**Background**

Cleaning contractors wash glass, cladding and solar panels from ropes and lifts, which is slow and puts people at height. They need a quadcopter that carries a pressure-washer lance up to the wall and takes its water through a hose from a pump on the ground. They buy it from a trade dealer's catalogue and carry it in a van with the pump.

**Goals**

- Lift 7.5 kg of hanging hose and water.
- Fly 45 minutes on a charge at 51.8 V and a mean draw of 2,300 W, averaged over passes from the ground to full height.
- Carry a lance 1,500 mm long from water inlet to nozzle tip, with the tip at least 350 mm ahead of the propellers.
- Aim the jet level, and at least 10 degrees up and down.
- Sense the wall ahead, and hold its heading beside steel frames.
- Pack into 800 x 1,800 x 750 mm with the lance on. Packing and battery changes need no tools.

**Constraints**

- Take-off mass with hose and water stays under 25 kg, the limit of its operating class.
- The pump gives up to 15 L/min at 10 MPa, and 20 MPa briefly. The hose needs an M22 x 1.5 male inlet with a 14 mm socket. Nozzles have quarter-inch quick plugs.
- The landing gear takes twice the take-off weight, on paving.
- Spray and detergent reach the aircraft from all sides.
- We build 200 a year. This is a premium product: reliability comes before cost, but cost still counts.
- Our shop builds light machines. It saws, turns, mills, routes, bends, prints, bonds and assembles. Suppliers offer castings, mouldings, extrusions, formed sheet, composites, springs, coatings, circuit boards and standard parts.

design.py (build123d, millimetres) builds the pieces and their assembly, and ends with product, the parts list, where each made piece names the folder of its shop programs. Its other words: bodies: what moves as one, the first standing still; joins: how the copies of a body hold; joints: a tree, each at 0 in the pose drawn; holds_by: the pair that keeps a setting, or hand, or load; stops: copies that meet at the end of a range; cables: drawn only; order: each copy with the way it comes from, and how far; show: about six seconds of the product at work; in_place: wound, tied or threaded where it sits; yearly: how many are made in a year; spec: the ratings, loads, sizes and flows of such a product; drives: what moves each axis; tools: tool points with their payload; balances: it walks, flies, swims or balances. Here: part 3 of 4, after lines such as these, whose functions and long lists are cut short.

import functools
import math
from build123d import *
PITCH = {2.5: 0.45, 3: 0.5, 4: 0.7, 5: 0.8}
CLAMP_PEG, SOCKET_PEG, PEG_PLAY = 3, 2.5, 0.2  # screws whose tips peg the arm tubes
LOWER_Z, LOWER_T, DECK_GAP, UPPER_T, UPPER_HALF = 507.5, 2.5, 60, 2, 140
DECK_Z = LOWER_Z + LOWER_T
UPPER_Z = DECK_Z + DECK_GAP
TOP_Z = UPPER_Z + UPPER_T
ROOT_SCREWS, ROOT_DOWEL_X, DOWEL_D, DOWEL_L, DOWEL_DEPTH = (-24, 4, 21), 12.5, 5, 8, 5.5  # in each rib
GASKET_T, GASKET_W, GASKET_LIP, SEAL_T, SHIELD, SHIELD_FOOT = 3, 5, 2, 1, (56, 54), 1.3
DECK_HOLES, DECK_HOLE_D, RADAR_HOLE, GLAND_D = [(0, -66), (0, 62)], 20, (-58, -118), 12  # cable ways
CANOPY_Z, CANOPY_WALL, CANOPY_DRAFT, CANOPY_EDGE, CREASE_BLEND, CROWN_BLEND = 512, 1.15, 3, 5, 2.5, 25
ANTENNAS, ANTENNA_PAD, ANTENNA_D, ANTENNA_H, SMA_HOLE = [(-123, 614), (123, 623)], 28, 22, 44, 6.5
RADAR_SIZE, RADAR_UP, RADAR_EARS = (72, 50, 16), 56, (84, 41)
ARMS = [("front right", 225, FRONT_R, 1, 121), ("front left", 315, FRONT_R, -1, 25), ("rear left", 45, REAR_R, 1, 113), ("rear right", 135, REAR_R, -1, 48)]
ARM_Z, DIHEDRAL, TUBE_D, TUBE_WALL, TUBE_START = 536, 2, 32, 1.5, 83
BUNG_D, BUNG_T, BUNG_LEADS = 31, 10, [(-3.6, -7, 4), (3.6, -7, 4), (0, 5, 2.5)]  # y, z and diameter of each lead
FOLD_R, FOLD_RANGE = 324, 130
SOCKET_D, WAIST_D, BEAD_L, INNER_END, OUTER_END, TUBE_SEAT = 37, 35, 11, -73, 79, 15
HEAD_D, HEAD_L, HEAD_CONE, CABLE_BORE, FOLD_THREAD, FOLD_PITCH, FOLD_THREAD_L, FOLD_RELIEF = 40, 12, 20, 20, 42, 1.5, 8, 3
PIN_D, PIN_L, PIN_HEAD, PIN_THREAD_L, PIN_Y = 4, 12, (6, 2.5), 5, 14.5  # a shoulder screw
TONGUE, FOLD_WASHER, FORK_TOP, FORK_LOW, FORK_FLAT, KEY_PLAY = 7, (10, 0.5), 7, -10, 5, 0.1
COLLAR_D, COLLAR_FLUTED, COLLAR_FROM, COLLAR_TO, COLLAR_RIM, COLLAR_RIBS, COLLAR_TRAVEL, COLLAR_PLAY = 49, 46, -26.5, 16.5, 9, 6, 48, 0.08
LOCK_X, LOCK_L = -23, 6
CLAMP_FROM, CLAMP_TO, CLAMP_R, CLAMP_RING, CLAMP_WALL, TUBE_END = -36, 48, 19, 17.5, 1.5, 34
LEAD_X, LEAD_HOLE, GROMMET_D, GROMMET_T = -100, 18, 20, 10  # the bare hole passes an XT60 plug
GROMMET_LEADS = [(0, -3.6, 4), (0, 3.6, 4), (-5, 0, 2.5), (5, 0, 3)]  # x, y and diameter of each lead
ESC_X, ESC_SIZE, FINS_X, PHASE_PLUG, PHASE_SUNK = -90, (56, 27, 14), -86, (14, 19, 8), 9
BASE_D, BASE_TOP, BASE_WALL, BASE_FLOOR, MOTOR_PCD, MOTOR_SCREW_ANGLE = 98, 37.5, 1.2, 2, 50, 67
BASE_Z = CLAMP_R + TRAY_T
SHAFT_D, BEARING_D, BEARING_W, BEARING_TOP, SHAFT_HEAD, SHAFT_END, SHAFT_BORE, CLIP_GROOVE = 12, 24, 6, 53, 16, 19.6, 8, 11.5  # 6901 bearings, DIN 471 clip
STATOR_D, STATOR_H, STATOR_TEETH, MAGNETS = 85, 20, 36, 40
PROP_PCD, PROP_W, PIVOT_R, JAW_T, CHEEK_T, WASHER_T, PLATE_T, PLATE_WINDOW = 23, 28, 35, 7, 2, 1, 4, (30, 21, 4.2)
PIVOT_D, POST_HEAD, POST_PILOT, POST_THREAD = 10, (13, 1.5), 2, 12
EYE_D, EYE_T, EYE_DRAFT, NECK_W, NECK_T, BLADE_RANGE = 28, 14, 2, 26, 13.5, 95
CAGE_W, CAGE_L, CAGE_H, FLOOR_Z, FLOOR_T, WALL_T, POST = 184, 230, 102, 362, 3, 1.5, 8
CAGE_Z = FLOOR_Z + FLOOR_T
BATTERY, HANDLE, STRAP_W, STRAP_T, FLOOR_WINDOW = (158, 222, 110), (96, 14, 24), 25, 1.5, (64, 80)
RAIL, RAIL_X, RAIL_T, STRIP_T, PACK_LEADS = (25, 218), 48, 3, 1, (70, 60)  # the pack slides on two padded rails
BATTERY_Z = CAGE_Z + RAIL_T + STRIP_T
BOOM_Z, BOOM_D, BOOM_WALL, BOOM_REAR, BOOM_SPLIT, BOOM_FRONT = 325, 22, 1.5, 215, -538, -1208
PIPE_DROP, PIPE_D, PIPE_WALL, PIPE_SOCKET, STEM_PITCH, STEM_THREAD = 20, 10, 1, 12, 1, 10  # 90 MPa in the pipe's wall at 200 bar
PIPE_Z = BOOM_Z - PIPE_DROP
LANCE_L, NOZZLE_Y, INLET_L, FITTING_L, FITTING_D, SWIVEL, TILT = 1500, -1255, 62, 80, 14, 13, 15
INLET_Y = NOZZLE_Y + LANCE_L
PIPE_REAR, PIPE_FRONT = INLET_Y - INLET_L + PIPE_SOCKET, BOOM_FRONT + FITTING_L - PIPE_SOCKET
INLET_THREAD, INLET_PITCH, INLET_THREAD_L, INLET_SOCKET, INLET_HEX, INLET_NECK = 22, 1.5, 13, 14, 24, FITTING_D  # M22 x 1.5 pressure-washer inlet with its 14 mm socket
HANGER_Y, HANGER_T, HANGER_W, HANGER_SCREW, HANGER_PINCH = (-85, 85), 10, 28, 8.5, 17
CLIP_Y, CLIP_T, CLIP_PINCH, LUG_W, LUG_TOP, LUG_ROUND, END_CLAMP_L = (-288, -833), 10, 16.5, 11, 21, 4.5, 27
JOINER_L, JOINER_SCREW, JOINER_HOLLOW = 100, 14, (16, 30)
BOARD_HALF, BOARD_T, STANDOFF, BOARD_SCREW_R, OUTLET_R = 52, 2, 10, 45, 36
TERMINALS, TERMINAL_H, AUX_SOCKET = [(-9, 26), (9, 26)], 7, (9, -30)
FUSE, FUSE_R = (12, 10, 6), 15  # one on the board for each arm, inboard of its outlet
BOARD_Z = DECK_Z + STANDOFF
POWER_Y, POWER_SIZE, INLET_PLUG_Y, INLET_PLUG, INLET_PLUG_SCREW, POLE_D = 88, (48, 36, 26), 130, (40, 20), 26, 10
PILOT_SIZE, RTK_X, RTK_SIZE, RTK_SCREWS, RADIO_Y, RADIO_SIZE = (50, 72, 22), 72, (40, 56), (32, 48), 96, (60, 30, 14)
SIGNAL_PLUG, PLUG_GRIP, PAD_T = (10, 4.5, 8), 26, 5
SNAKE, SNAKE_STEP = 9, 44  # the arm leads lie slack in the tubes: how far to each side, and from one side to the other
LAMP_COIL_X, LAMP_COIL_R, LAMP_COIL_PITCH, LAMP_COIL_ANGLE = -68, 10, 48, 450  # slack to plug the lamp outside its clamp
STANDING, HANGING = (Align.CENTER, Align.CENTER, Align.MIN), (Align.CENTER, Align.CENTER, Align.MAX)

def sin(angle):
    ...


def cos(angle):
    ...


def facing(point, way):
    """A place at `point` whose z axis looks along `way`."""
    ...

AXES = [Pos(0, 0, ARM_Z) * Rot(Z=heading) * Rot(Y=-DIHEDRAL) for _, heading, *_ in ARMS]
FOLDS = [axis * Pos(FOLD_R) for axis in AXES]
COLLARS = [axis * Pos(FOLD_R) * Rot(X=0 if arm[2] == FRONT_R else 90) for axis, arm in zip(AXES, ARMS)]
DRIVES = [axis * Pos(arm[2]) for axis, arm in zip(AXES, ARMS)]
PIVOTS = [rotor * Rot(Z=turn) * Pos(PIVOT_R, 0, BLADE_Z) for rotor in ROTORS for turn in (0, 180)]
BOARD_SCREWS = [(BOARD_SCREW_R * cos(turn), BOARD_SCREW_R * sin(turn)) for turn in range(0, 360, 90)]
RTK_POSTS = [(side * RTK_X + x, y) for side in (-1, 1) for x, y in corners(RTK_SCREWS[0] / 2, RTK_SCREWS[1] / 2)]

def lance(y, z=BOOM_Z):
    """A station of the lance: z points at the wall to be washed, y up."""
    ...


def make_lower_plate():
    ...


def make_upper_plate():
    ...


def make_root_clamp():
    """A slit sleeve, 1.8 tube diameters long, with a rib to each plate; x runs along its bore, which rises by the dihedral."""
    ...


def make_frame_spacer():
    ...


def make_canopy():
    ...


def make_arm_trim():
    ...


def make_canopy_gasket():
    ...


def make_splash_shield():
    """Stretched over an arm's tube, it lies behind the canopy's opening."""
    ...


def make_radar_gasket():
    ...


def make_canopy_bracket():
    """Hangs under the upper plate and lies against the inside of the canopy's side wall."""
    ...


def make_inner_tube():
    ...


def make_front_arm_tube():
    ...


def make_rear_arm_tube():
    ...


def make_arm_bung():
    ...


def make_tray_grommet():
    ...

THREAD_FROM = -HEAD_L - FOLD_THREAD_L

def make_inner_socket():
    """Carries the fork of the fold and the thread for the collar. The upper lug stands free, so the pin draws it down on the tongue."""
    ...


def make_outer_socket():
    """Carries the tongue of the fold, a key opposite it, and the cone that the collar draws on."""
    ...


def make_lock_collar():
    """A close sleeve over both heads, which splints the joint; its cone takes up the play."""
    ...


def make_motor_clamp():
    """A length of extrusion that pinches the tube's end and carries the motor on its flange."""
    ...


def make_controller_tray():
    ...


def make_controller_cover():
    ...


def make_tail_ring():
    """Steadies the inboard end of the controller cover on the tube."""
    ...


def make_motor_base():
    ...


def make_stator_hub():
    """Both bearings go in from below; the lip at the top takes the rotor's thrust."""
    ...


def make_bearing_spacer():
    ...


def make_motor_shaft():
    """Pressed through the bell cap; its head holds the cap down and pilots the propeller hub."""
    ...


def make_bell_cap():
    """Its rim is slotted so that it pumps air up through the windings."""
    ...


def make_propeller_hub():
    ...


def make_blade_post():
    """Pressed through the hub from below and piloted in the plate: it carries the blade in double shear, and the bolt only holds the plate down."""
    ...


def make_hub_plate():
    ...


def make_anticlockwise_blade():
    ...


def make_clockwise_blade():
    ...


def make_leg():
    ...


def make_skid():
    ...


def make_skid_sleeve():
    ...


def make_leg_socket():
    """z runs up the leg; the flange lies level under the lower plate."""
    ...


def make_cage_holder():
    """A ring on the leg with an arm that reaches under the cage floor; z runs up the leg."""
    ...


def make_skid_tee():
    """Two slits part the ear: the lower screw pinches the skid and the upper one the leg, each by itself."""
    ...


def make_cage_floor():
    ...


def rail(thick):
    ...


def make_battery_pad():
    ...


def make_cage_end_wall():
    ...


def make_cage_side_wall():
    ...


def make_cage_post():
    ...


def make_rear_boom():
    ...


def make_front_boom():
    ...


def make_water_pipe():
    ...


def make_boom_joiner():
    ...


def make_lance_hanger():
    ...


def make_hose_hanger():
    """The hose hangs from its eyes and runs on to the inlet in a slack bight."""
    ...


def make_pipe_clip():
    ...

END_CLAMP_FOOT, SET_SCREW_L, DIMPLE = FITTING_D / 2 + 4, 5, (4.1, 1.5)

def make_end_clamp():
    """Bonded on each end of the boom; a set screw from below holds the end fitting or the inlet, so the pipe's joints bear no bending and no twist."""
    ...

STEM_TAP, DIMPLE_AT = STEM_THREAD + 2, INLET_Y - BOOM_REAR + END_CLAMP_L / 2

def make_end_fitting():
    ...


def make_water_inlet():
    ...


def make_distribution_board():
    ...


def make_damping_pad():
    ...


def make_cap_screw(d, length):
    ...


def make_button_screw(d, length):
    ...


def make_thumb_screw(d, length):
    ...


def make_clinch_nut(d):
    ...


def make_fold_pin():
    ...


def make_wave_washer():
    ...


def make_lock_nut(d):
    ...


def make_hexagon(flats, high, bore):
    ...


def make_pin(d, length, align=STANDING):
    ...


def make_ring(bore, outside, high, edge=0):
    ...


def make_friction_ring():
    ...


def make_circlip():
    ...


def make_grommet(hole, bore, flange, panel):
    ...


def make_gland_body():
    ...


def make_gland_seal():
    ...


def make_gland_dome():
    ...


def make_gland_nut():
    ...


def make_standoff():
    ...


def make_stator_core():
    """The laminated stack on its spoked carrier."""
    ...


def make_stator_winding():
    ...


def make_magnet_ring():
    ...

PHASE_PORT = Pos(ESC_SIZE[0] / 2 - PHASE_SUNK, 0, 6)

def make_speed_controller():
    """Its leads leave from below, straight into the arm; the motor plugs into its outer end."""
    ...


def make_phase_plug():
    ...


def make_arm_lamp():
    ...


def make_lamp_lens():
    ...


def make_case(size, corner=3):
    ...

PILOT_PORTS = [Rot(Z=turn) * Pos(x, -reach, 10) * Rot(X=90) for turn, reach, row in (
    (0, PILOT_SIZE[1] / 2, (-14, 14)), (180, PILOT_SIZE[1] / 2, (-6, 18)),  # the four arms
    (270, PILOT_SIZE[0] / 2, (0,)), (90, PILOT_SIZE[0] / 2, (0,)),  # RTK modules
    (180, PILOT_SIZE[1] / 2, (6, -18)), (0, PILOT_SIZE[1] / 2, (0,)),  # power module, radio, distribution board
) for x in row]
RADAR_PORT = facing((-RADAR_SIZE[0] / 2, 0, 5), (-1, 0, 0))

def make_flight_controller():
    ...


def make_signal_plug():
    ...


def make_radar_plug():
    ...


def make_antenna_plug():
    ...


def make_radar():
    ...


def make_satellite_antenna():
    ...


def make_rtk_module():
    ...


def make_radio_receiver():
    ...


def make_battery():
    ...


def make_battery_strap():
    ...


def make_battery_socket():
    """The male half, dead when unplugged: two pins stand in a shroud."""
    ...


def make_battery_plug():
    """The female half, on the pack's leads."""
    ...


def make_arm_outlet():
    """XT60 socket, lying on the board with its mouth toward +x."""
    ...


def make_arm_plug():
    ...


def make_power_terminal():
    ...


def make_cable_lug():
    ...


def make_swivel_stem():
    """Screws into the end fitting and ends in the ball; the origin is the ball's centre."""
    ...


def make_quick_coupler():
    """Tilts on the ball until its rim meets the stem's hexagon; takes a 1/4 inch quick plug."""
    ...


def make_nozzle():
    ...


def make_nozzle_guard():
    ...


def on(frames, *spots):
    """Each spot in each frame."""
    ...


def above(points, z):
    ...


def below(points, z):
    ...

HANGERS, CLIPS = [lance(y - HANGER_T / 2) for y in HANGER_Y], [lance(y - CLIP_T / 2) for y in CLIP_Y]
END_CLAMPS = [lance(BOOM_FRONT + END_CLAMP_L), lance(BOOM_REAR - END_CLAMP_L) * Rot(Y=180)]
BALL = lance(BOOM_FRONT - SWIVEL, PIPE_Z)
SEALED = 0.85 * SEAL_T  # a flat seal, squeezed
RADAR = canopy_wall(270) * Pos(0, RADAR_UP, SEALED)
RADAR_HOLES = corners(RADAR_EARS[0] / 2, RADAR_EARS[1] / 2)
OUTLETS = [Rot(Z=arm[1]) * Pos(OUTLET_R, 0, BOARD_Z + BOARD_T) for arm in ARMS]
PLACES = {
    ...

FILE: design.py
    "Front boom": [Pos(0, BOOM_SPLIT, BOOM_Z) * Rot(Z=-90)],
    "Boom joiner": [lance(BOOM_SPLIT)],
    "Joiner screw": on([lance(BOOM_SPLIT)], *[facing((-BOOM_D / 2, 0, side * JOINER_SCREW), (-1, 0, 0)) for side in (-1, 1)]),
    "Pipe clip": CLIPS,
    "Clip screw": on(CLIPS, facing((LUG_W / 2, CLIP_PINCH, -CLIP_T / 2), (1, 0, 0))),
    "End clamp": END_CLAMPS,
    "Set screw": [clamp * facing((0, sunk - PIPE_DROP - FITTING_D / 2 - SET_SCREW_L, END_CLAMP_L / 2), (0, -1, 0)) for clamp, sunk in zip(END_CLAMPS, (0, DIMPLE[1]))],
    "Water pipe": [Pos(0, PIPE_FRONT, PIPE_Z) * Rot(Z=90)],
    "End fitting": [lance(BOOM_FRONT, PIPE_Z)],
    "Water inlet": [lance(INLET_Y, PIPE_Z)],
    "Swivel stem": [BALL],
    "Quick coupler": [BALL],
    "Nozzle": [BALL],
    "Nozzle guard": [BALL],
    "Board standoff": above(BOARD_SCREWS, DECK_Z),
    "Distribution board": [Pos(0, 0, BOARD_Z)],
    "Board screw": above(BOARD_SCREWS, BOARD_Z + BOARD_T),
    "Power terminal": above(TERMINALS, BOARD_Z + BOARD_T),
    "Cable lug": above(TERMINALS, BOARD_Z + BOARD_T + TERMINAL_H),
    "Terminal screw": above(TERMINALS, BOARD_Z + BOARD_T + TERMINAL_H + 2),
    "Arm fuse": on(OUTLETS, Pos(FUSE_R - OUTLET_R)),
    "Arm outlet": OUTLETS,
    "Arm plug": on(OUTLETS, Pos(17, 0, 4.4)),
    "Power module": [Pos(0, POWER_Y, DECK_Z)],
    **{f"Gland {part}": above([RADAR_HOLE], DECK_Z) for part in ("body", "seal", "dome")},
    "Gland nut": above([RADAR_HOLE], LOWER_Z + 2),
    "Deck grommet": above(DECK_HOLES, TOP_Z),
    "Damping pad": [Pos(0, 0, TOP_Z)],
    "Flight controller": [Pos(0, 0, TOP_Z + PAD_T)],
    "Signal plug": on([Pos(0, 0, TOP_Z + PAD_T)], *PILOT_PORTS),
    "RTK standoff": above(RTK_POSTS, TOP_Z),
    "RTK module": above([(-RTK_X, 0), (RTK_X, 0)], TOP_Z + STANDOFF),
    "RTK screw": below(RTK_POSTS, UPPER_Z) + above(RTK_POSTS, TOP_Z + STANDOFF + 1.6),
    "Radio receiver": [Pos(0, RADIO_Y, TOP_Z)],
    "Radar gasket": [RADAR * Pos(0, 0, -SEALED)],
    "Radar": [RADAR],
    "Radar plug": [RADAR * RADAR_PORT],
    "Radar screw": on([RADAR], *above(RADAR_HOLES, 8)),
    "Radar nut": on([RADAR], *below(RADAR_HOLES, -SEALED - CANOPY_WALL)),
    "Antenna seal": [Pos(0, y, z) for y, z in ANTENNAS],
    "Satellite antenna": [Pos(0, y, z + SEALED) for y, z in ANTENNAS],
    "Antenna nut": [Pos(0, y, z - CANOPY_WALL) * Rot(X=180) for y, z in ANTENNAS],
    "Antenna plug": [Pos(0, y, z + SEALED - 5) * Rot(X=180) for y, z in ANTENNAS],
}


def placed(name, piece):
    return [place * piece for place in PLACES[name]]


if __name__ == "__main__":
    assembly = Compound(children=[
        *placed("Lower plate", make_lower_plate()),  # Lower plate
        *placed("Upper plate", make_upper_plate()),  # Upper plate
        *placed("Root clamp", make_root_clamp()),  # Root clamp
        *placed("Frame spacer", make_frame_spacer()),  # Frame spacer
        *placed("Canopy bracket", make_canopy_bracket()),  # Canopy bracket
        *placed("Canopy gasket", make_canopy_gasket()),  # Canopy gasket
        *placed("Canopy", make_canopy()),  # Canopy
        *placed("Arm trim", make_arm_trim()),  # Arm trim
        *placed("Radar gasket", make_radar_gasket()),  # Radar gasket
        *placed("Splash shield", make_splash_shield()),  # Splash shield
        *placed("Inner tube", make_inner_tube()),  # Inner tube
        *placed("Arm bung", make_arm_bung()),  # Arm bung
        *placed("Inner socket", make_inner_socket()),  # Inner socket
        *placed("Outer socket", make_outer_socket()),  # Outer socket
        *placed("Lock collar", make_lock_collar()),  # Lock collar
        *placed("Front arm tube", make_front_arm_tube()),  # Front arm tube
        *placed("Rear arm tube", make_rear_arm_tube()),  # Rear arm tube
        *placed("Motor clamp", make_motor_clamp()),  # Motor clamp
        *placed("Controller tray", make_controller_tray()),  # Controller tray
        *placed("Tray grommet", make_tray_grommet()),  # Tray grommet
        *placed("Controller cover", make_controller_cover()),  # Controller cover
        *placed("Tail ring", make_tail_ring()),  # Tail ring
        *placed("Motor base", make_motor_base()),  # Motor base
        *placed("Stator hub", make_stator_hub()),  # Stator hub
        *placed("Bearing spacer", make_bearing_spacer()),  # Bearing spacer
        *placed("Motor shaft", make_motor_shaft()),  # Motor shaft
        *placed("Bell cap", make_bell_cap()),  # Bell cap
        *placed("Propeller hub", make_propeller_hub()),  # Propeller hub
        *placed("Blade post", make_blade_post()),  # Blade post
        *placed("Hub plate", make_hub_plate()),  # Hub plate
        *placed("Anticlockwise blade", make_anticlockwise_blade()),  # Anticlockwise blade
        *placed("Clockwise blade", make_clockwise_blade()),  # Clockwise blade
        *placed("Leg", make_leg()),  # Leg
        *placed("Leg socket", make_leg_socket()),  # Leg socket
        *placed("Cage holder", make_cage_holder()),  # Cage holder
        *placed("Skid tee", make_skid_tee()),  # Skid tee
        *placed("Skid", make_skid()),  # Skid
        *placed("Skid sleeve", make_skid_sleeve()),  # Skid sleeve
        *placed("Cage floor", make_cage_floor()),  # Cage floor
        *placed("Cage post", make_cage_post()),  # Cage post
        *placed("Cage side wall", make_cage_side_wall()),  # Cage side wall
        *placed("Cage end wall", make_cage_end_wall()),  # Cage end wall
        *placed("Battery pad", make_battery_pad()),  # Battery pad
        *placed("Lance hanger", make_lance_hanger()),  # Lance hanger
        *placed("Hose hanger", make_hose_hanger()),  # Hose hanger

        *placed("Rear boom", make_rear_boom()),  # Rear boom
        *placed("Front boom", make_front_boom()),  # Front boom
        *placed("Boom joiner", make_boom_joiner()),  # Boom joiner
        *placed("Pipe clip", make_pipe_clip()),  # Pipe clip
        *placed("End clamp", make_end_clamp()),  # End clamp
        *placed("Water pipe", make_water_pipe()),  # Water pipe
        *placed("End fitting", make_end_fitting()),  # End fitting
        *placed("Water inlet", make_water_inlet()),  # Water inlet
        *placed("Distribution board", make_distribution_board()),  # Distribution board
        *placed("Damping pad", make_damping_pad()),  # Damping pad
        *placed("Root screw", make_button_screw(4, 10)),  # Root screw
        *placed("Root dowel", make_pin(DOWEL_D, DOWEL_L)),  # Root dowel
        *placed("Root pinch screw", make_cap_screw(4, 16)),  # Root pinch screw
        *placed("Root peg", make_button_screw(CLAMP_PEG, 5)),  # Root peg
        *placed("Lower screw", make_button_screw(3, 8)),  # Lower screw
        *placed("Upper screw", make_button_screw(3, 8)),  # Upper screw
        *placed("Bracket nut", make_clinch_nut(3)),  # Bracket nut
        *placed("Knob nut", make_clinch_nut(4)),  # Knob nut
        *placed("Bracket screw", make_button_screw(3, 6)),  # Bracket screw
        *placed("Screw seal", make_ring(3, 6, SEAL_T)),  # Screw seal
        *placed("Knob seal", make_ring(4, 9, SEAL_T)),  # Knob seal
        *placed("Antenna seal", make_ring(SMA_HOLE, 24, SEAL_T)),  # Antenna seal
        *placed("Canopy screw", make_button_screw(3, 8)),  # Canopy screw
        *placed("Canopy knob", make_thumb_screw(4, 8)),  # Canopy knob
        *placed("Inner peg", make_button_screw(SOCKET_PEG, 4)),  # Inner peg
        *placed("Fold pin", make_fold_pin()),  # Fold pin
        *placed("Fold washer", make_ring(PIN_D + 0.1, *FOLD_WASHER)),  # Fold washer
        *placed("Outer peg", make_button_screw(SOCKET_PEG, 4)),  # Outer peg
        *placed("Collar screw", make_thumb_screw(3, LOCK_L)),  # Collar screw
        *placed("Clamp pinch screw", make_button_screw(3, 12)),  # Clamp pinch screw
        *placed("Clamp peg", make_button_screw(CLAMP_PEG, 5)),  # Clamp peg
        *placed("Speed controller", make_speed_controller()),  # Speed controller
        *placed("Phase plug", make_phase_plug()),  # Phase plug
        *placed("Tray nut", make_clinch_nut(3)),  # Tray nut
        *placed("Cover screw", make_button_screw(3, 6)),  # Cover screw
        *placed("Tail screw", make_button_screw(3, 8)),  # Tail screw
        *placed("Arm lamp", make_arm_lamp()),  # Arm lamp
        *placed("Lamp lens", make_lamp_lens()),  # Lamp lens
        *placed("Lamp plug", make_signal_plug()),  # Lamp plug
        *placed("Motor screw", make_cap_screw(4, 12)),  # Motor screw
        *placed("Stator core", make_stator_core()),  # Stator core
        *placed("Stator winding", make_stator_winding()),  # Stator winding
        *placed("Bearing outer ring", make_ring(16, BEARING_D, BEARING_W, 0.3)),  # Bearing outer ring
        *placed("Bearing inner ring", make_ring(SHAFT_D, 15.8, BEARING_W)),  # Bearing inner ring
        *placed("Shaft circlip", make_circlip()),  # Shaft circlip
        *placed("Wave washer", make_wave_washer()),  # Wave washer
        *placed("Magnet ring", make_magnet_ring()),  # Magnet ring
        *placed("Hub screw", make_cap_screw(4, 16)),  # Hub screw
        *placed("Blade washer", make_ring(PIVOT_D + 0.2, EYE_D - 2, WASHER_T)),  # Blade washer
        *placed("Ring washer", make_ring(PIVOT_D + 4, EYE_D - 2, WASHER_T)),  # Ring washer
        *placed("Friction ring", make_friction_ring()),  # Friction ring
        *placed("Blade bolt", make_button_screw(5, 12)),  # Blade bolt
        *placed("Socket screw", make_cap_screw(3, 8)),  # Socket screw
        *placed("Leg bolt", make_button_screw(4, 30)),  # Leg bolt
        *placed("Leg nut", make_lock_nut(4)),  # Leg nut
        *placed("Tee screw", make_cap_screw(3, 10)),  # Tee screw
        *placed("Floor screw", make_button_screw(4, 10)),  # Floor screw
        *placed("Post screw", make_button_screw(3, 10)),  # Post screw
        *placed("Wall screw", make_button_screw(3, 8)),  # Wall screw
        *placed("Gate screw", make_thumb_screw(3, 8)),  # Gate screw
        *placed("Battery", make_battery()),  # Battery
        *placed("Slide strip", rail(STRIP_T)),  # Slide strip
        *placed("Battery strap", make_battery_strap()),  # Battery strap
        *placed("Battery socket", make_battery_socket()),  # Battery socket
        *placed("Battery plug", make_battery_plug()),  # Battery plug
        *placed("Hanger screw", make_cap_screw(4, 25)),  # Hanger screw
        *placed("Joiner screw", make_button_screw(4, 6)),  # Joiner screw
        *placed("Clip screw", make_button_screw(3, 10)),  # Clip screw
        *placed("Set screw", make_pin(4, SET_SCREW_L, HANGING)),  # Set screw
        *placed("Swivel stem", make_swivel_stem()),  # Swivel stem
        *placed("Quick coupler", make_quick_coupler()),  # Quick coupler
        *placed("Nozzle", make_nozzle()),  # Nozzle
        *placed("Nozzle guard", make_nozzle_guard()),  # Nozzle guard
        *placed("Board standoff", make_standoff()),  # Board standoff
        *placed("Board screw", make_button_screw(3, 6)),  # Board screw
        *placed("Power terminal", make_power_terminal()),  # Power terminal
        *placed("Cable lug", make_cable_lug()),  # Cable lug
        *placed("Terminal screw", make_button_screw(4, 8)),  # Terminal screw
        *placed("Arm fuse", make_case(FUSE, 1)),  # Arm fuse
        *placed("Arm outlet", make_arm_outlet()),  # Arm outlet
        *placed("Arm plug", make_arm_plug()),  # Arm plug
        *placed("Power module", make_case(POWER_SIZE)),  # Power module
        *placed("Gland body", make_gland_body()),  # Gland body
        *placed("Gland seal", make_gland_seal()),  # Gland seal
        *placed("Gland dome", make_gland_dome()),  # Gland dome
        *placed("Gland nut", make_gland_nut()),  # Gland nut
        *placed("Deck grommet", make_grommet(DECK_HOLE_D, 15, 25, UPPER_T)),  # Deck grommet
        *placed("Flight controller", make_flight_controller()),  # Flight controller
        *placed("Signal plug", make_signal_plug()),  # Signal plug
        *placed("RTK standoff", make_standoff()),  # RTK standoff
        *placed("RTK module", make_rtk_module()),  # RTK module
        *placed("RTK screw", make_button_screw(3, 6)),  # RTK screw
        *placed("Radio receiver", make_radio_receiver()),  # Radio receiver
        *placed("Radar", make_radar()),  # Radar
        *placed("Radar plug", make_radar_plug()),  # Radar plug
        *placed("Radar screw", make_button_screw(3, 16)),  # Radar screw
        *placed("Radar nut", make_lock_nut(3)),  # Radar nut
        *placed("Satellite antenna", make_satellite_antenna()),  # Satellite antenna
        *placed("Antenna plug", make_antenna_plug()),  # Antenna plug
        *placed("Antenna nut", make_hexagon(10, 2, 6.35)),  # Antenna nut
    ])


# The product

LAMINATE = ("phenolic laminate", "#262626 plastic")
CARBON_TUBE = "carbon-epoxy tube, roll-wrapped T700, 70 percent axial plies under 3K twill, ground to h8, 600 MPa and 90 GPa in bending"
CARBON_SHEET = "carbon-epoxy sheet, 3K twill T300, quasi-isotropic, 450 MPa and 45 GPa in bending"
NYLON, CARBON_NYLON = ("PA6-GF30", "#242424 plastic"), ("PA6-CF40", "#242424 plastic")
BLACK_ALLOY, ALLOY = ("aluminium 6061-T6", "#222222 anodised"), ("aluminium 6061-T6", "aluminium")
FOAM, RUBBER = ("foam", "black rubber"), ("rubber EPDM", "black rubber")  # the foam is closed-cell
STAINLESS, BLACK_STEEL = {"material": "stainless steel", "finish": "stainless steel"}, {"material": "stainless steel", "finish": "blackened steel"}
MOTOR = "frameless brushless outrunner motor 8520, 100 KV, 52 V, 1400 W, 36 slots, 40 poles, epoxy coated"
LAMP = "LED navigation lamp 12 V 1 W, plug for a 32 mm bore"
COUPLER = "swivel quick coupler 1/4 inch, 280 bar, sealed ball with friction brake and detents at -15, 0 and 15 degrees"
GLAND = "cable gland M12 x 1.5, cable 3.5 to 7 mm, nylon, IP68"
NOZZLE = "pressure washer nozzle 25 degrees, orifice 1.5, 1/4 inch quick plug"
UP, DOWN, AHEAD, ASTERN, OUT = (0, 0, 1), (0, 0, -1), (0, -1, 0), (0, 1, 0), (1, 0, 0)


def thread(male, d, pitch, start, end):
    return {"male": male, "d": d, "pitch": pitch, "from": start, "to": end}


def made(folder, kind, **more):
    return {"folder": folder, "material": kind[0], "finish": kind[1], **more}


def unit(name, material, finish, grams, **more):
    return {"bought": name, "material": material, "finish": finish, "grams": grams, **more}


HEXAGON_STANDOFF = unit("hexagon standoff M3 x 10, female-female, 5.5 across flats, brass", "brass", "brass", 1.7, threads=[thread(False, 3, PITCH[3], (0, 0, 0), (0, 0, STANDOFF))])


def every(*names):
    return [f"{name}-{k + 1}" for name in names for k in range(len(PLACES[name]))]


def share(k, *names):
    """The copies that belong to the k-th of the four arms or legs."""
    return [copy for name in names for copy in every(name)[k * len(PLACES[name]) // 4:(k + 1) * len(PLACES[name]) // 4]]


def pairs(first, second, join):
    """Joins each copy of the first piece to its copy of the second."""
    many, few = every(first), every(second)
    return [[copy, few[k * len(few) // len(many)], join] for k, copy in enumerate(many)]


def point(frame, *local):
    return [round(v, 3) for v in (frame * Pos(*local)).position]


def way(frame, local):
    return [round(v, 6) for v in (frame * Pos(*local)).position - frame.position]


def put(copies, local=UP, travel=40):
    """Steps that bring copies in along a direction of their own frames; those that come the same way share a step."""
    steps = {}
    for copy in copies:
        name, _, number = copy.rpartition("-")
        steps.setdefault(tuple(way(PLACES[name][int(number) - 1], local)), []).append(copy)
    return [{"put": batch, "from": list(source), "travel": travel} for source, batch in steps.items()]


def group(name, steps, source, travel):
    return [{"group": name, "steps": steps}, {"put": [f"@{name}"], "from": list(source), "travel": travel}]


ARM_TUBES = every("Front arm tube", "Rear arm tube")
HOSE_SLING = [0, HANGER_Y[1], PIPE_Z]
BLADES = [[f"{'Anticlockwise' if arm[3] > 0 else 'Clockwise'} blade-{k // 2 * 2 + n}" for n in (1, 2)] for k, arm in enumerate(ARMS)]
COLLAR_OFF, LOCK_OFF = COLLAR_TRAVEL / FOLD_PITCH * 360, 5 * 360
# Stowed, each hub lies across its arm and both blades point inboard
HUBS_STOWED = {f"{name} rotor": (heading + 90 - parked + 180) % 360 - 180 for name, heading, _, _, parked in ARMS}
BLADES_STOWED = {f"{arm[0]} blade {n}": turn for arm in ARMS for n, turn in ((1, 90), (2, -90))}


def arm_bodies(k):
    name = ARMS[k][0]
    return {
        f"{name} arm": [ARM_TUBES[k], *share(k, "Outer socket", "Outer peg", "Motor clamp", "Clamp pinch screw", "Clamp peg", "Controller tray", "Tray nut", "Tray grommet", "Speed controller", "Phase plug",
                                             "Controller cover", "Cover screw", "Tail ring", "Tail screw", "Arm lamp", "Lamp lens", "Lamp plug", "Motor base", "Motor screw", "Stator hub",
                                             "Stator core", "Stator winding", "Bearing outer ring", "Bearing spacer")],
        f"{name} collar": share(k, "Lock collar"),
        f"{name} lock screw": share(k, "Collar screw"),
        f"{name} rotor": share(k, "Motor shaft", "Bearing inner ring", "Shaft circlip", "Wave washer", "Bell cap", "Magnet ring", "Propeller hub", "Blade post", "Hub plate", "Hub screw", "Blade washer", "Ring washer", "Blade bolt"),
        **{f"{name} blade {n + 1}": [copy, share(k, "Friction ring")[n]] for n, copy in enumerate(BLADES[k])},
    }


def arm_joints(k):
    name = ARMS[k][0]
    return [
        # The collar locks the arm straight. Folded, it lies on its stop, and the pin, set to 1.2 kN, holds it there with 2.7 N m of friction in the two washers
        {"name": f"{name} fold", "type": "hinge", "on": "frame", "moves": f"{name} arm", "at": point(FOLDS[k], 0, PIN_Y, 0), "axis": way(FOLDS[k], UP), "range": [0, FOLD_RANGE],
         "after": {f"{name} lock screw": LOCK_OFF, f"{name} collar": COLLAR_OFF, **HUBS_STOWED, **BLADES_STOWED}, "holds_by": [share(k, "Fold washer")[1], *share(k, "Outer socket")]},
        # A union nut: six turns take it off the inner socket's thread, and it slides the rest of the way, captive behind the outer pegs
        {"name": f"{name} collar", "type": "screw", "on": f"{name} arm", "moves": f"{name} collar", "at": point(FOLDS[k], 0, 0, 0), "axis": way(FOLDS[k], OUT), "pitch": FOLD_PITCH,
         "range": [0, COLLAR_OFF], "after": {f"{name} lock screw": LOCK_OFF}, "comes_out": True},
        {"name": f"{name} lock screw", "type": "screw", "on": f"{name} collar", "moves": f"{name} lock screw", "at": point(COLLARS[k], LOCK_X, 0, COLLAR_D / 2), "axis": way(COLLARS[k], UP),
         "pitch": PITCH[3], "range": [0, 12 * 360], "comes_out": True},
        {"name": f"{name} rotor", "type": "hinge", "on": f"{name} arm", "moves": f"{name} rotor", "at": point(DRIVES[k], 0, 0, BASE_TOP), "axis": way(DRIVES[k], UP)},
        *[{"name": f"{name} blade {n + 1}", "type": "hinge", "on": f"{name} rotor", "moves": f"{name} blade {n + 1}", "at": point(PIVOTS[2 * k + n], 0, 0, 0), "axis": way(DRIVES[k], UP),
           "range": [-BLADE_RANGE, BLADE_RANGE], "holds_by": [*share(k, "Hub plate"), ring]} for n, ring in enumerate(share(k, "Friction ring"))],
    ]


def arm_stops(k):
    name = ARMS[k][0]
    return [*[{"joint": f"{name} fold", "at": end, "between": share(k, "Outer socket", "Inner socket")} for end in (0, FOLD_RANGE)],
            *[{"joint": f"{name} blade {n + 1}", "at": end, "between": [copy, *share(k, "Propeller hub")]} for n, copy in enumerate(BLADES[k]) for end in (-BLADE_RANGE, BLADE_RANGE)]]


def arm_steps(k):
    name, own, inboard, up = ARMS[k][0], functools.partial(share, k), (-1, 0, 0), way(DRIVES[k], UP)
    upper, lower = zip(own("Bearing outer ring"), own("Bearing inner ring"))
    fold = [{"put": own("Inner socket")}, *put(own("Inner tube"), inboard, 70), *put(own("Inner peg")), *put(own("Outer socket"), OUT), *put(own("Fold washer"), ASTERN, 20), *put(own("Fold pin")),
            *put(own("Lock collar"), OUT, 120), *put(own("Collar screw")), *put([ARM_TUBES[k]], OUT, 80), *put(own("Outer peg")),
            {"put": own("Splash shield"), "from": way(AXES[k], inboard), "travel": 80}]
    bell = [{"put": own("Bell cap")}, *put(own("Motor shaft"), UP, 60), *put(own("Magnet ring"), DOWN)]
    tray = [{"put": own("Controller tray")}, *put(own("Tray nut"))]
    drive = [{"put": own("Stator hub")}, *put(upper, DOWN), *put(own("Bearing spacer"), DOWN), *put(lower, DOWN), *put(own("Stator core", "Stator winding")), *put(own("Wave washer")),
             *group(f"{name} bell", bell, up, 60), *put(own("Shaft circlip"), DOWN), *put(own("Motor base"), DOWN), *group(f"{name} tray", tray, way(DRIVES[k], DOWN), 40),
             *put(own("Motor clamp"), DOWN), *put(own("Motor screw"), UP, 60)]
    controller = [{"put": own("Speed controller")}, *put(own("Tray grommet"), DOWN, 15), *put(own("Phase plug"), OUT, 15)]
    lamp = [{"put": own("Arm lamp", "Lamp lens")}, *put(own("Lamp plug"), UP, 10)]
    return [*group(f"{name} folding arm", fold, way(AXES[k], OUT), 80), *put(own("Root peg"), UP, 20), *put(own("Root pinch screw"), UP, 25), *put(own("Tail ring"), OUT, 200),
            *group(f"{name} drive", drive, way(AXES[k], OUT), 200), *put(own("Clamp peg")), *put(own("Clamp pinch screw")),
            # With both ends of the arm still open, a draw cord takes the controller's sleeved leads and their plugs through the bare hole; grommet, lamp and bung then close the tube
            *group(f"{name} controller", controller, up, 60), *group(f"{name} lamp", lamp, way(AXES[k], OUT), 40), *put(own("Arm bung"), DOWN, 15),
            *put(own("Controller cover"), UP, 70), *put(own("Cover screw")), *put(own("Tail screw"))]


def bracket_steps(k):
    nuts = [*every("Bracket nut")[4 * k:4 * k + 4], f"Knob nut-{k + 1}"]
    return group(f"canopy bracket {k + 1}", [{"put": [f"Canopy bracket-{k + 1}"]}, *put(nuts, UP, 8)], DOWN, 40)


def propeller_steps(k):
    hub = [{"put": share(k, "Propeller hub")}, *put(share(k, "Blade post"), DOWN)]
    return [*group(f"{ARMS[k][0]} hub", hub, way(DRIVES[k], UP), 40), *put(share(k, "Hub screw")), *put(share(k, "Blade washer")), *put(BLADES[k]),
            *put(share(k, "Friction ring")), *put(share(k, "Ring washer")), *put(share(k, "Hub plate")), *put(share(k, "Blade bolt"))]


def lance_steps():
    """The inlet is silver-soldered by induction on the bare pipe. Once it is cold, the rear clamp, hangers and clips are threaded on from the front;
    then the end fitting is soldered and both joints are proved at 300 bar. The booms go in afterwards."""
    return [{"put": ["Water pipe-1"]}, *put(["Water inlet-1"], DOWN, 30), *put(["End clamp-2"], DOWN, 1380), *put(["Set screw-2"]),
            *put(["Hose hanger-1"], UP, 1250), *put(["Lance hanger-1"], UP, 1080), *put(["Pipe clip-1"], UP, 880), *put(["Pipe clip-2"], UP, 330), *put(every("End fitting"), UP, 30),
            *put(every("Rear boom"), (-1, 0, 0), 1100), *put(every("Boom joiner"), UP, 400), *put(every("Front boom"), OUT, 400), *put(every("Joiner screw")),
            *put(["End clamp-1"]), *put(["Set screw-1"]), *put(every("Hanger screw", "Clip screw"))]


def lower_deck_steps():
    """The leg sockets' screws lie under the root clamps, and go in first."""
    clamps = [step for k, arm in enumerate(ARMS) for step in group(f"{arm[0]} root", [{"put": share(k, "Root clamp")}, *put(share(k, "Root dowel"), UP, 10)], UP, 40)]
    return [{"put": ["Lower plate-1"]}, {"put": every("Leg socket"), "from": DOWN, "travel": 20}, *put(every("Socket screw")), *clamps, *put(every("Root screw")[:12]),
            *put(every("Frame spacer", "Board standoff", "Battery socket")), *put(every("Lower screw")),
            *put(every("Gland body", "Gland seal", "Gland dome")), *put(every("Gland nut"), DOWN), *put(every("Canopy gasket"), UP, 80)]


def lead(d, colour, *stations):
    """A cable through stations of (point, direction) on the frame, or (point, direction, place, body)."""
    full = [(*station, Pos(), "frame")[:4] for station in stations]
    return {"d": d, "finish": f"{colour} rubber", "through": [[body, point(place, *spot), way(place, heading)] for spot, heading, place, body in full]}


def port(k, pin=0):
    """Where a lead leaves the k-th plug of the flight controller."""
    return (pin, 0, SIGNAL_PLUG[2] / 2), UP, PLACES["Signal plug"][k], "frame"


def arm_cables(k):
    inner, outer, fold = (AXES[k], "frame"), (DRIVES[k], f"{ARMS[k][0]} arm"), (AXES[k], f"{ARMS[k][0]} arm")
    side, hole = math.copysign(1, cos(ARMS[k][1])), DECK_HOLES[sin(ARMS[k][1]) > 0][1]
    phases, level = ESC_X + PHASE_PORT.position.X + PHASE_PLUG[0], BASE_Z + PHASE_PORT.position.Z

    def way_out(n):
        """From the bung to the grommet. The leads snake from wall to wall, which gives the 27 mm that a full fold takes."""
        (y, z, _), (back, aside, _), lift = BUNG_LEADS[n], GROMMET_LEADS[n], (-4, 4, 0)[n]
        inward, outward = ([(FOLD_R + way * (TUBE_SEAT + SNAKE_STEP * (m + 0.7)), SNAKE * (-1) ** m, lift) for m in range(4)] for way in (-1, 1))
        return [((TUBE_START, y, z), OUT, *inner), ((TUBE_START + BUNG_T, y, z), OUT, *inner), *[(spot, OUT, *inner) for spot in inward[::-1]],
                ((FOLD_R - TUBE_SEAT, 0, lift), OUT, *inner), ((FOLD_R + TUBE_SEAT, 0, lift), OUT, *fold), *[(spot, OUT, *fold) for spot in outward],
                ((LEAD_X + back - 16, aside, -5), OUT, *outer), ((LEAD_X + back, aside, BASE_Z - GROMMET_T), UP, *outer), ((LEAD_X + back, aside, BASE_Z), UP, *outer)]

    lamp = LEAD_X + GROMMET_LEADS[3][0]
    coil = [((LAMP_COIL_X + LAMP_COIL_PITCH * turn / 360, LAMP_COIL_R * sin(turn), -LAMP_COIL_R * cos(turn)),
             Vector(LAMP_COIL_PITCH / math.tau / LAMP_COIL_R, cos(turn), sin(turn)).normalized(), *outer) for turn in range(0, LAMP_COIL_ANGLE + 1, 90)]
    return [
        *[lead(4, colour, ((31, BUNG_LEADS[n][0], 4.4), OUT, OUTLETS[k], "frame"), *way_out(n)) for n, colour in enumerate(("black", "red"))],
        lead(2.5, "grey", port(k), ((side * 4, hole, TOP_Z + 2), DOWN), ((side * 4, hole, UPPER_Z - 4), DOWN), ((side * 22, 0.8 * hole, UPPER_Z - 22), (side, 0, 0)), *way_out(2)),
        *[lead(3, "black", ((phases, y, level), OUT, *outer), ((-BASE_D / 2 + 1, y, level), OUT, *outer), ((6.5 - STATOR_D / 2, y, BASE_TOP - 4), (0.5, 0, 0.87), *outer)) for y in (-4, 0, 4)],
        lead(3, "black", ((lamp, 0, BASE_Z), DOWN, *outer), ((lamp, 0, BASE_Z - GROMMET_T), DOWN, *outer), *coil, ((TUBE_END + 2 - SIGNAL_PLUG[2] / 2, 0, 0), OUT, *outer)),
    ]


def centre_cables():
    board, bus, deck = BOARD_Z + BOARD_T, DECK_Z + 19, TOP_Z + 15
    (_, fore), (_, aft) = DECK_HOLES
    cables = []
    for colour, (x, y), start in zip(("red", "black"), TERMINALS, PACK_LEADS):
        # The pack's leads hang in a loop behind the gate, so that the plug can be drawn down and out
        top, low = BATTERY_Z + BATTERY[2] + 9, CAGE_Z + CAGE_H - 12
        cables += [lead(8, colour, ((start, BATTERY[1] / 2 - 15, top), ASTERN), ((start, INLET_PLUG_Y, low), DOWN), (((start + x) / 2, INLET_PLUG_Y, low - (start - x) / 2), (-1, 0, 0)),
                        ((x, INLET_PLUG_Y, low), UP), ((x, INLET_PLUG_Y, LOWER_Z - 2 - PLUG_GRIP), UP)),
                   lead(8, colour, ((x, INLET_PLUG_Y - INLET_PLUG[1] / 2, bus - 2), AHEAD), ((x, POWER_Y + POWER_SIZE[1] / 2, bus - 2), AHEAD)),
                   lead(8, colour, ((x, POWER_Y - POWER_SIZE[1] / 2, bus + 1), AHEAD), ((x, y + 24, board + TERMINAL_H + 4), AHEAD))]
    for k, (side, plug) in enumerate(zip((-1, 1), PLACES["Antenna plug"])):
        cables += [lead(d, colour, port(4 + k, pin), ((side * (RTK_X - 12), side * pin, deck), (side, 0, 0))) for d, colour, pin in ((1.5, "red", -3.5), (3, "grey", 0), (1.5, "black", 3.5))]
        # The antenna's lead runs round its module, long enough to lift the canopy and undo the plug
        cables += [lead(2, "black", ((0, 0, 10), UP, plug, "frame"), ((side * 25, plug.position.Y, deck - 6), (side, 0, 0)), ((side * 105, side * 35, deck - 6), (0, -side, 0)),
                        ((side * 105, -side * 32, deck - 6), (0, -side, 0)), ((side * 88, -side * 48, deck - 3), (-side, 0, 0)), ((side * RTK_X, -side * 19, deck), (0, side, 0)))]
    return cables + [
        lead(3, "grey", port(6), ((0, aft + 3, TOP_Z + 2), DOWN), ((0, aft + 3, UPPER_Z - 3), DOWN), ((0, POWER_Y - 8, DECK_Z + POWER_SIZE[2]), DOWN)),
        lead(3, "grey", port(7), ((18, RADIO_Y - RADIO_SIZE[1] / 2, TOP_Z + 8), ASTERN)),
        lead(3, "grey", port(8), ((0, fore + 4, TOP_Z + 2), DOWN), ((0, fore + 4, UPPER_Z - 3), DOWN), ((*AUX_SOCKET, board), DOWN)),
        lead(3.5, "black", ((0, 0, 10), UP, RADAR * RADAR_PORT, "frame"), ((-61, -14, 5), (-0.1, -1, 0), RADAR, "frame"), ((-68, -RADAR_UP - 4, 5), (-0.1, -1, 0), RADAR, "frame"),
             ((RADAR_HOLE[0] - 6, RADAR_HOLE[1] - 18, LOWER_Z - 22), (0.3, 1, 0)), ((*RADAR_HOLE, LOWER_Z - 6), UP), ((*RADAR_HOLE, DECK_Z + 22), UP),
             ((-25, -70, DECK_Z + 46), (0.55, 0.83, 0)), ((-AUX_SOCKET[0], AUX_SOCKET[1], board), DOWN)),
    ]


def each_arm(function):
    return [item for k in range(len(ARMS)) for item in function(k)]


def spin(turns, offsets=None):
    return {f"{arm[0]} rotor": arm[3] * 360 * turns + (offsets or {}).get(f"{arm[0]} rotor", 0) for arm in ARMS}


def all_four(joint, value):
    return {f"{arm[0]} {joint}": value for arm in ARMS}


product = {
    "name": "Hose-fed facade cleaning quadcopter",
    "yearly": 200,
    "pieces": {
        "Lower plate": made("lower_plate", LAMINATE, stock=CARBON_SHEET),
        "Upper plate": made("upper_plate", LAMINATE, stock=CARBON_SHEET),
        "Root clamp": made("root_clamp", BLACK_ALLOY),
        "Frame spacer": made("frame_spacer", BLACK_ALLOY),
        "Canopy bracket": made("canopy_bracket", ("aluminium 5052-H32", "aluminium")),
        "Canopy gasket": made("canopy_gasket", FOAM),
        "Canopy": made("canopy", ("ASA", "white plastic")),
        "Arm trim": made("arm_trim", RUBBER),
        "Radar gasket": made("radar_gasket", RUBBER),
        "Splash shield": made("splash_shield", FOAM),
        "Inner tube": made("inner_tube", LAMINATE, stock=CARBON_TUBE),
        "Arm bung": made("arm_bung", FOAM),
        "Inner socket": made("inner_socket", BLACK_ALLOY, threads=[thread(True, FOLD_THREAD, FOLD_PITCH, (THREAD_FROM, 0, 0), (-HEAD_L, 0, 0))]),
        "Outer socket": made("outer_socket", BLACK_ALLOY),
        "Lock collar": made("lock_collar", BLACK_ALLOY, threads=[thread(False, FOLD_THREAD, FOLD_PITCH, (THREAD_FROM, 0, 0), (-HEAD_L, 0, 0))]),
        "Front arm tube": made("front_arm_tube", LAMINATE, stock=CARBON_TUBE),
        "Rear arm tube": made("rear_arm_tube", LAMINATE, stock=CARBON_TUBE),
        "Motor clamp": made("motor_clamp", ("aluminium 6063-T6", BLACK_ALLOY[1])),
        "Controller tray": made("controller_tray", BLACK_ALLOY),
        "Tray grommet": made("tray_grommet", FOAM),
        "Controller cover": made("controller_cover", NYLON),
        "Tail ring": made("tail_ring", BLACK_ALLOY),
        "Motor base": made("motor_base", BLACK_ALLOY),
        "Stator hub": made("stator_hub", ALLOY),
        "Bearing spacer": made("bearing_spacer", ALLOY),
        "Motor shaft": made("motor_shaft", ("stainless steel 303", "stainless steel")),
        "Bell cap": made("bell_cap", BLACK_ALLOY),
        "Propeller hub": made("propeller_hub", BLACK_ALLOY),
        "Blade post": made("blade_post", BLACK_ALLOY),
        "Hub plate": made("hub_plate", BLACK_ALLOY),
        "Anticlockwise blade": made("anticlockwise_blade", CARBON_NYLON),
        "Clockwise blade": made("clockwise_blade", CARBON_NYLON),
        "Leg": made("leg", LAMINATE, stock=CARBON_TUBE),
        "Leg socket": made("leg_socket", BLACK_ALLOY),
        "Cage holder": made("cage_holder", BLACK_ALLOY),
        "Skid tee": made("skid_tee", BLACK_ALLOY),
        "Skid": made("skid", LAMINATE, stock=CARBON_TUBE),
        "Skid sleeve": made("skid_sleeve", FOAM),
        "Cage floor": made("cage_floor", LAMINATE, stock=CARBON_SHEET),
        "Cage post": made("cage_post", BLACK_ALLOY),
        "Cage side wall": made("cage_side_wall", LAMINATE, stock=CARBON_SHEET),
        "Cage end wall": made("cage_end_wall", LAMINATE, stock=CARBON_SHEET),
        "Battery pad": made("battery_pad", FOAM),
        "Lance hanger": made("lance_hanger", BLACK_ALLOY),
        "Hose hanger": made("hose_hanger", BLACK_ALLOY),
        "Rear boom": made("rear_boom", LAMINATE, stock=CARBON_TUBE),
        "Front boom": made("front_boom", LAMINATE, stock=CARBON_TUBE),
        "Boom joiner": made("boom_joiner", BLACK_ALLOY),
        "Pipe clip": made("pipe_clip", BLACK_ALLOY),
        "End clamp": made("end_clamp", BLACK_ALLOY),
        "Water pipe": made("water_pipe", ("stainless steel 304", "black paint")),
        "End fitting": made("end_fitting", ("stainless steel 304", "blackened steel"), threads=[thread(False, PIPE_D, STEM_PITCH, (0, 0, -STEM_TAP), (0, 0, 0))]),
        "Water inlet": made("water_inlet", ("brass C360", "brass"), threads=[thread(True, INLET_THREAD, INLET_PITCH, (0, 0, 0), (0, 0, INLET_THREAD_L))]),
        "Distribution board": made("distribution_board", ("FR4", "green plastic")),
        "Damping pad": made("damping_pad", FOAM),
        "Root screw": {"bought": "ISO7380 M4x10", **STAINLESS},
        "Root dowel": {"bought": "ISO2338 5x8", **STAINLESS},
        "Root pinch screw": {"bought": "ISO4762 M4x16", **STAINLESS},
        "Root peg": {"bought": "ISO7380 M3x5", **STAINLESS},
        "Lower screw": {"bought": "ISO7380 M3x8", **STAINLESS},
        "Upper screw": {"bought": "ISO7380 M3x8", **STAINLESS},
        "Bracket nut": {"bought": "CLINCH M3", **STAINLESS},
        "Knob nut": {"bought": "CLINCH M4", **STAINLESS},
        "Bracket screw": {"bought": "ISO7380 M3x6", **STAINLESS},
        "Screw seal": unit("flat silicone washer 3 x 6 x 1", "silicone", "white plastic", 0.03),
        "Knob seal": unit("flat silicone washer 4 x 9 x 1", "silicone", "white plastic", 0.06),
        "Antenna seal": unit("flat EPDM washer 6.5 x 24 x 1", *RUBBER, 0.5),
        "Canopy screw": {"bought": "ISO7380 M3x8", **STAINLESS},
        "Canopy knob": unit("nylon thumb screw M4 x 8", "PA6", "white plastic", 0.5, threads=[thread(True, 4, PITCH[4], (0, 0, 0), (0, 0, -8))]),
        "Inner peg": {"bought": "ISO7380 M2.5x4", **BLACK_STEEL},
        "Fold pin": unit("shoulder screw 4 x 12, M3, 12.9, zinc flake, with locking patch", "alloy steel 12.9", "zinc steel", 2, threads=[thread(True, 3, PITCH[3], (0, 0, -PIN_L), (0, 0, -PIN_L - PIN_THREAD_L))]),
        "Fold washer": unit("glass-epoxy friction washer 4.1 x 10 x 0.5", "FR4", "black plastic", 0.06),
        "Outer peg": {"bought": "ISO7380 M2.5x4", **STAINLESS},
        "Collar screw": unit("knurled thumb screw M3 x 6 with locking patch", "stainless steel", "blackened steel", 1.4, threads=[thread(True, 3, PITCH[3], (0, 0, 0), (0, 0, -LOCK_L))]),
        "Clamp pinch screw": {"bought": "ISO7380 M3x12", **BLACK_STEEL},
        "Clamp peg": {"bought": "ISO7380 M3x5", **STAINLESS},
        "Speed controller": unit("potted sensorless speed controller 14S 80 A, CAN", "aluminium", "blackened steel", 60),
        "Phase plug": unit("keyed and sealed motor plug, 3 pole, 60 A", "PA6", "black plastic", 4),
        "Tray nut": {"bought": "CLINCH M3", **STAINLESS},
        "Cover screw": {"bought": "ISO7380 M3x6", **BLACK_STEEL},
        "Tail screw": {"bought": "ISO7380 M3x8", **STAINLESS},
        "Arm lamp": unit(LAMP, "PC", "black plastic", 10),
        "Lamp lens": unit(LAMP, "PC", "clear", 4),
        "Lamp plug": unit("keyed and latched plug JST PA, 2 pole", "PBT", "white plastic", 0.3),
        "Motor screw": {"bought": "ISO4762 M4x12", **BLACK_STEEL},
        "Stator core": unit(MOTOR, "electrical steel", "steel", 240),
        "Stator winding": unit(MOTOR, "copper", "copper", 130),
        "Bearing outer ring": {"bought": "BEARING 6901"},  # stainless, C3, with two contact seals
        "Bearing inner ring": {"bought": "BEARING 6901"},
        "Shaft circlip": unit("stainless circlip DIN 471 12 x 1", "stainless spring steel 301", "stainless steel", 0.5),
        "Wave washer": unit("wave spring washer 15.6 x 12.8 x 0.2, 20 N", "stainless spring steel 301", "stainless steel", 0.1, flexible=True),
        "Magnet ring": unit(MOTOR, "steel", BLACK_ALLOY[1], 190),
        "Hub screw": {"bought": "ISO4762 M4x16", **BLACK_STEEL},
        "Blade washer": unit("nylon washer 10.2 x 26 x 1", "PA6", "black plastic", 0.5),
        "Ring washer": unit("nylon washer 14 x 26 x 1", "PA6", "black plastic", 0.4),
        "Friction ring": {"bought": "ORING 10x1.5", "material": RUBBER[0], "finish": RUBBER[1]},
        "Blade bolt": {"bought": "ISO7380 M5x12", **STAINLESS},
        "Socket screw": {"bought": "ISO4762 M3x8", **STAINLESS},
        "Leg bolt": {"bought": "ISO7380 M4x30", **STAINLESS},
        "Leg nut": {"bought": "ISO10511 M4", **STAINLESS},
        "Tee screw": {"bought": "ISO4762 M3x10", **STAINLESS},
        "Floor screw": {"bought": "ISO7380 M4x10", **STAINLESS},
        "Post screw": {"bought": "ISO7380 M3x10", **STAINLESS},
        "Wall screw": {"bought": "ISO7380 M3x8", **BLACK_STEEL},
        "Gate screw": unit("knurled thumb screw M3 x 8", "stainless steel", "blackened steel", 1.5, threads=[thread(True, 3, PITCH[3], (0, 0, 0), (0, 0, -8))]),
        "Battery": unit("lithium battery pack 14S 51.8 V 41 Ah, 250 A, with handle, protection board, fuse and thermistor", "lithium pouch cells", "#141414 plastic", 7500),
        "Battery strap": unit("hook-and-loop strap 25 x 650", "fabric", "black fabric", 18),
        "Slide strip": unit("self-adhesive nylon slide strip 25 x 218 x 1", "PA6", "black plastic", 6),
        "Battery socket": unit("keyed anti-spark panel socket QS12, male, shrouded, 2 pole, 250 A", "PA6", "yellow plastic", 42, threads=[thread(False, 3, PITCH[3], (side * INLET_PLUG_SCREW, 0, 0), (side * INLET_PLUG_SCREW, 0, 6)) for side in (-1, 1)]),
        "Battery plug": unit("keyed anti-spark plug QS12, female, 2 pole, 250 A", "PA6", "black plastic", 40),
        "Hanger screw": {"bought": "ISO4762 M4x25", **STAINLESS},
        "Joiner screw": {"bought": "ISO7380 M4x6", **STAINLESS},
        "Clip screw": {"bought": "ISO7380 M3x10", **BLACK_STEEL},
        "Set screw": {"bought": "ISO4026 M4x5", **BLACK_STEEL},
        "Swivel stem": unit(COUPLER, "brass", "brass", 22, threads=[thread(True, PIPE_D, STEM_PITCH, (0, 0, -SWIVEL), (0, 0, -SWIVEL - STEM_THREAD))]),
        "Quick coupler": unit(COUPLER, "brass", "brass", 44),
        "Nozzle": unit(NOZZLE, "stainless steel", "stainless steel", 11),
        "Nozzle guard": unit(NOZZLE, "PP", "#3fe0a8 plastic", 2),
        "Board standoff": HEXAGON_STANDOFF,
        "Board screw": {"bought": "ISO7380 M3x6", **STAINLESS},
        "Power terminal": unit("solder-in power terminal M4, 120 A, 250 A for seconds", "brass", "zinc steel", 5, threads=[thread(False, 4, PITCH[4], (0, 0, 0), (0, 0, TERMINAL_H))]),
        "Cable lug": unit("tubular cable lug 16 mm2, M4", "copper", "zinc steel", 6),
        "Terminal screw": {"bought": "ISO7380 M4x8", **STAINLESS},
        "Arm fuse": unit("board fuse 80 A, 75 V DC, surface mount", "FR4", "white plastic", 2),
        "Arm outlet": unit("board socket XT60PW-F, 2 pole, 60 A", "PA6", "yellow plastic", 4),
        "Arm plug": unit("plug XT60-M, 2 pole, 60 A", "PA6", "yellow plastic", 4),
        "Power module": unit("potted power module 14S 300 A with current sensor and two redundant 5 V 5 A converters", "aluminium", "blackened steel", 85),
        "Gland body": unit(GLAND, "PA6", "black plastic", 2, threads=[thread(True, GLAND_D, 1.5, (0, 0, 1), (0, 0, -7))]),
        "Gland seal": unit(GLAND, "rubber", "black rubber", 0.6),
        "Gland dome": unit(GLAND, "PA6", "black plastic", 1.3),
        "Gland nut": unit(GLAND, "PA6", "black plastic", 1, threads=[thread(False, GLAND_D, 1.5, (0, 0, -2), (0, 0, -7))]),
        "Deck grommet": unit("rubber grommet for a 20 mm hole, 20 x 15, 2 mm panel", "rubber", "black rubber", 1.8, flexible=True),
        "Flight controller": unit("flight controller 5 V 3 W with IMU, barometer and CAN", "aluminium", "dark grey paint", 90),
        "Signal plug": unit("keyed and latched signal plug JST GH, 6 pole", "PBT", "white plastic", 0.3),
        "RTK standoff": HEXAGON_STANDOFF,
        "RTK module": unit("RTK satellite receiver module 5 V 1 W, CAN", "FR4", "green plastic", 20),
        "RTK screw": {"bought": "ISO7380 M3x6", **STAINLESS},
        "Radio receiver": unit("radio receiver 2.4 GHz 5 V 2 W with two aerials", "ABS", "black plastic", 45),
        "Radar": unit("obstacle radar 77 GHz 12 V 2.5 W, IP67, CAN", "PBT", "#1c1c1c plastic", 90, threads=[thread(False, 5, 0.5, point(RADAR_PORT, 0, 0, 0), point(RADAR_PORT, 0, 0, -6))]),

        "Radar plug": unit("keyed M5 sensor plug with screw lock, 4 pole, IP67", "brass", "black plastic", 2, threads=[thread(True, 5, 0.5, (0, 0, 0), (0, 0, -5))]),
        "Radar screw": {"bought": "ISO7380 M3x16", **STAINLESS},
        "Radar nut": {"bought": "ISO10511 M3", **STAINLESS},
        "Satellite antenna": unit("helical RTK antenna with SMA bulkhead stud", "ABS", "#1c1c1c plastic", 18, threads=[thread(True, 6.35, 0.706, (0, 0, 0), (0, 0, -9))]),
        "Antenna plug": unit("SMA plug 1/4-36 for RG178", "brass", "brass", 2, threads=[thread(False, 6.35, 0.706, (0, 0, 0), (0, 0, 4.5))]),
        "Antenna nut": unit("SMA panel nut 1/4-36", "brass", "brass", 1, threads=[thread(False, 6.35, 0.706, (0, 0, 0), (0, 0, 2))]),
    },
    "bodies": {"frame": ["Lower plate-1"], **dict(each_arm(lambda k: arm_bodies(k).items())), "nozzle": every("Quick coupler", "Nozzle", "Nozzle guard")},
    # Screws in metal go in with medium thread locker, thumb screws excepted; the swivel's stem with anaerobic sealant
    "joins": [
        *pairs("Inner tube", "Root clamp", "clamp"), *pairs("Inner tube", "Inner socket", "glue"), *pairs("Root dowel", "Root clamp", "press"),
        *[[copy, *share(k, piece), join] for k, copy in enumerate(ARM_TUBES) for piece, join in (("Outer socket", "glue"), ("Motor clamp", "clamp"))],
        *pairs("Arm lamp", "Motor clamp", "glue"), *pairs("Lamp lens", "Arm lamp", "glue"),
        *pairs("Stator core", "Stator hub", "glue"), *pairs("Magnet ring", "Bell cap", "glue"), *pairs("Bearing inner ring", "Motor shaft", "glue"),  # heat-proof retaining compound
        *pairs("Bearing outer ring", "Stator hub", "press"), *pairs("Blade post", "Propeller hub", "press"),
        *pairs("Motor shaft", "Bell cap", "press"), *pairs("Shaft circlip", "Motor shaft", "snap"),
        *pairs("Tray nut", "Controller tray", "press"), *pairs("Bracket nut", "Canopy bracket", "press"), *pairs("Knob nut", "Canopy bracket", "press"),
        *pairs("Leg", "Skid tee", "clamp"), *pairs("Skid tee", "Skid", "clamp"),
        *[[copy, f"Skid-{k % 2 + 1}", "press"] for k, copy in enumerate(every("Skid sleeve"))], *pairs("Splash shield", "Inner tube", "press"),  # foam, stretched over its tube
        *pairs("Arm bung", "Inner tube", "press"), *[[*share(k, "Tray grommet"), copy, "press"] for k, copy in enumerate(ARM_TUBES)],
        *pairs("End fitting", "Water pipe", "solder"), *pairs("Water inlet", "Water pipe", "solder"),  # silver solder, 4 MPa of shear at 200 bar
        *pairs("Lance hanger", "Rear boom", "clamp"), *pairs("Hose hanger", "Rear boom", "clamp"), ["Pipe clip-1", "Rear boom-1", "clamp"], ["Pipe clip-2", "Front boom-1", "clamp"],
        ["End clamp-1", "Front boom-1", "glue"], ["End clamp-2", "Rear boom-1", "glue"],
        *pairs("Nozzle", "Quick coupler", "snap"),  # a ball lock that the coupler's sleeve frees
        *pairs("Battery strap", "Battery", "tie"), *pairs("Battery strap", "Cage floor", "tie"),  # closed by hook and loop
        *pairs("Power terminal", "Distribution board", "solder"), *pairs("Arm outlet", "Distribution board", "solder"), *pairs("Arm fuse", "Distribution board", "solder"),
        # Plugs hold by their sprung contacts or latches, and are pulled by hand
        *pairs("Battery plug", "Battery socket", "press"), *pairs("Arm plug", "Arm outlet", "press"), *pairs("Signal plug", "Flight controller", "press"),
        *pairs("Phase plug", "Speed controller", "press"), *pairs("Lamp plug", "Arm lamp", "press"),
        # Self-adhesive backing or double-sided tape, which under the speed controllers conducts heat and seals round the lead hole
        *pairs("Speed controller", "Controller tray", "glue"), *pairs("Power module", "Lower plate", "glue"), *pairs("Radio receiver", "Upper plate", "glue"), *pairs("Battery pad", "Cage floor", "glue"),
        *pairs("Damping pad", "Upper plate", "glue"), *pairs("Flight controller", "Damping pad", "glue"), *pairs("Canopy gasket", "Lower plate", "glue"), *pairs("Arm trim", "Canopy", "glue"),
        *pairs("Slide strip", "Battery pad", "glue"), *pairs("Deck grommet", "Upper plate", "snap"),
    ],
    "joints": [*each_arm(arm_joints),
               {"name": "nozzle tilt", "type": "hinge", "on": "frame", "moves": "nozzle", "at": point(BALL, 0, 0, 0), "axis": [-1, 0, 0], "range": [-TILT, TILT], "holds_by": every("Quick coupler", "Swivel stem")}],
    "stops": [*each_arm(arm_stops), *[{"joint": "nozzle tilt", "at": end, "between": every("Quick coupler", "Swivel stem")} for end in (-TILT, TILT)]],
    # 100 KV is 0.095 N m an ampere: 26 A steady, 58 A peak. A rotor gives 61 N at 2,850 rpm for 2.0 N m in hover at 24.9 kg, and 150 N at 4,500 rpm for 5 N m
    "drives": [{"joint": f"{arm[0]} rotor", "by": share(k, "Stator core", "Magnet ring"), "rated": 2.5, "peak": 5.5, "speed": 4500 * 6} for k, arm in enumerate(ARMS)],
    "tools": [{"on": "Hose hanger-1", "at": HOSE_SLING, "payload_kg": 7.5},  # the hanging hose and its water
              {"on": "Nozzle-1", "at": [0, NOZZLE_Y, PIPE_Z], "payload_kg": 0}],
    "balances": True,
    # Rails
    #   51.8 V: battery, 33 to 56 A in hover and 232 A for seconds; 6 AWG through the 250 A anti-spark plug (the isolator) and the 300 A power module to the distribution board
    #   12 V, 1 A: fused converter on the distribution board, for the radar
    #   5 V, 5 A: power module, for the flight controller and through it the receiver and both RTK modules
    # Each motor (58 A peak): three phase leads plugged into its 80 A controller, which has two 12 AWG leads from an XT60 outlet behind an 80 A board fuse, and a CAN lead from the flight controller
    # Each lamp: twin lead from the 12 V output of its arm's controller. Radar: four-core lead to the board, whose CAN pair runs on to the flight controller
    # Each RTK module: 5 V pair and CAN lead from the flight controller, coaxial lead from its antenna. There are no brakes or encoders; the radio's disarm switch and the battery plug stop the drives
    "cables": [*each_arm(arm_cables), *centre_cables()],
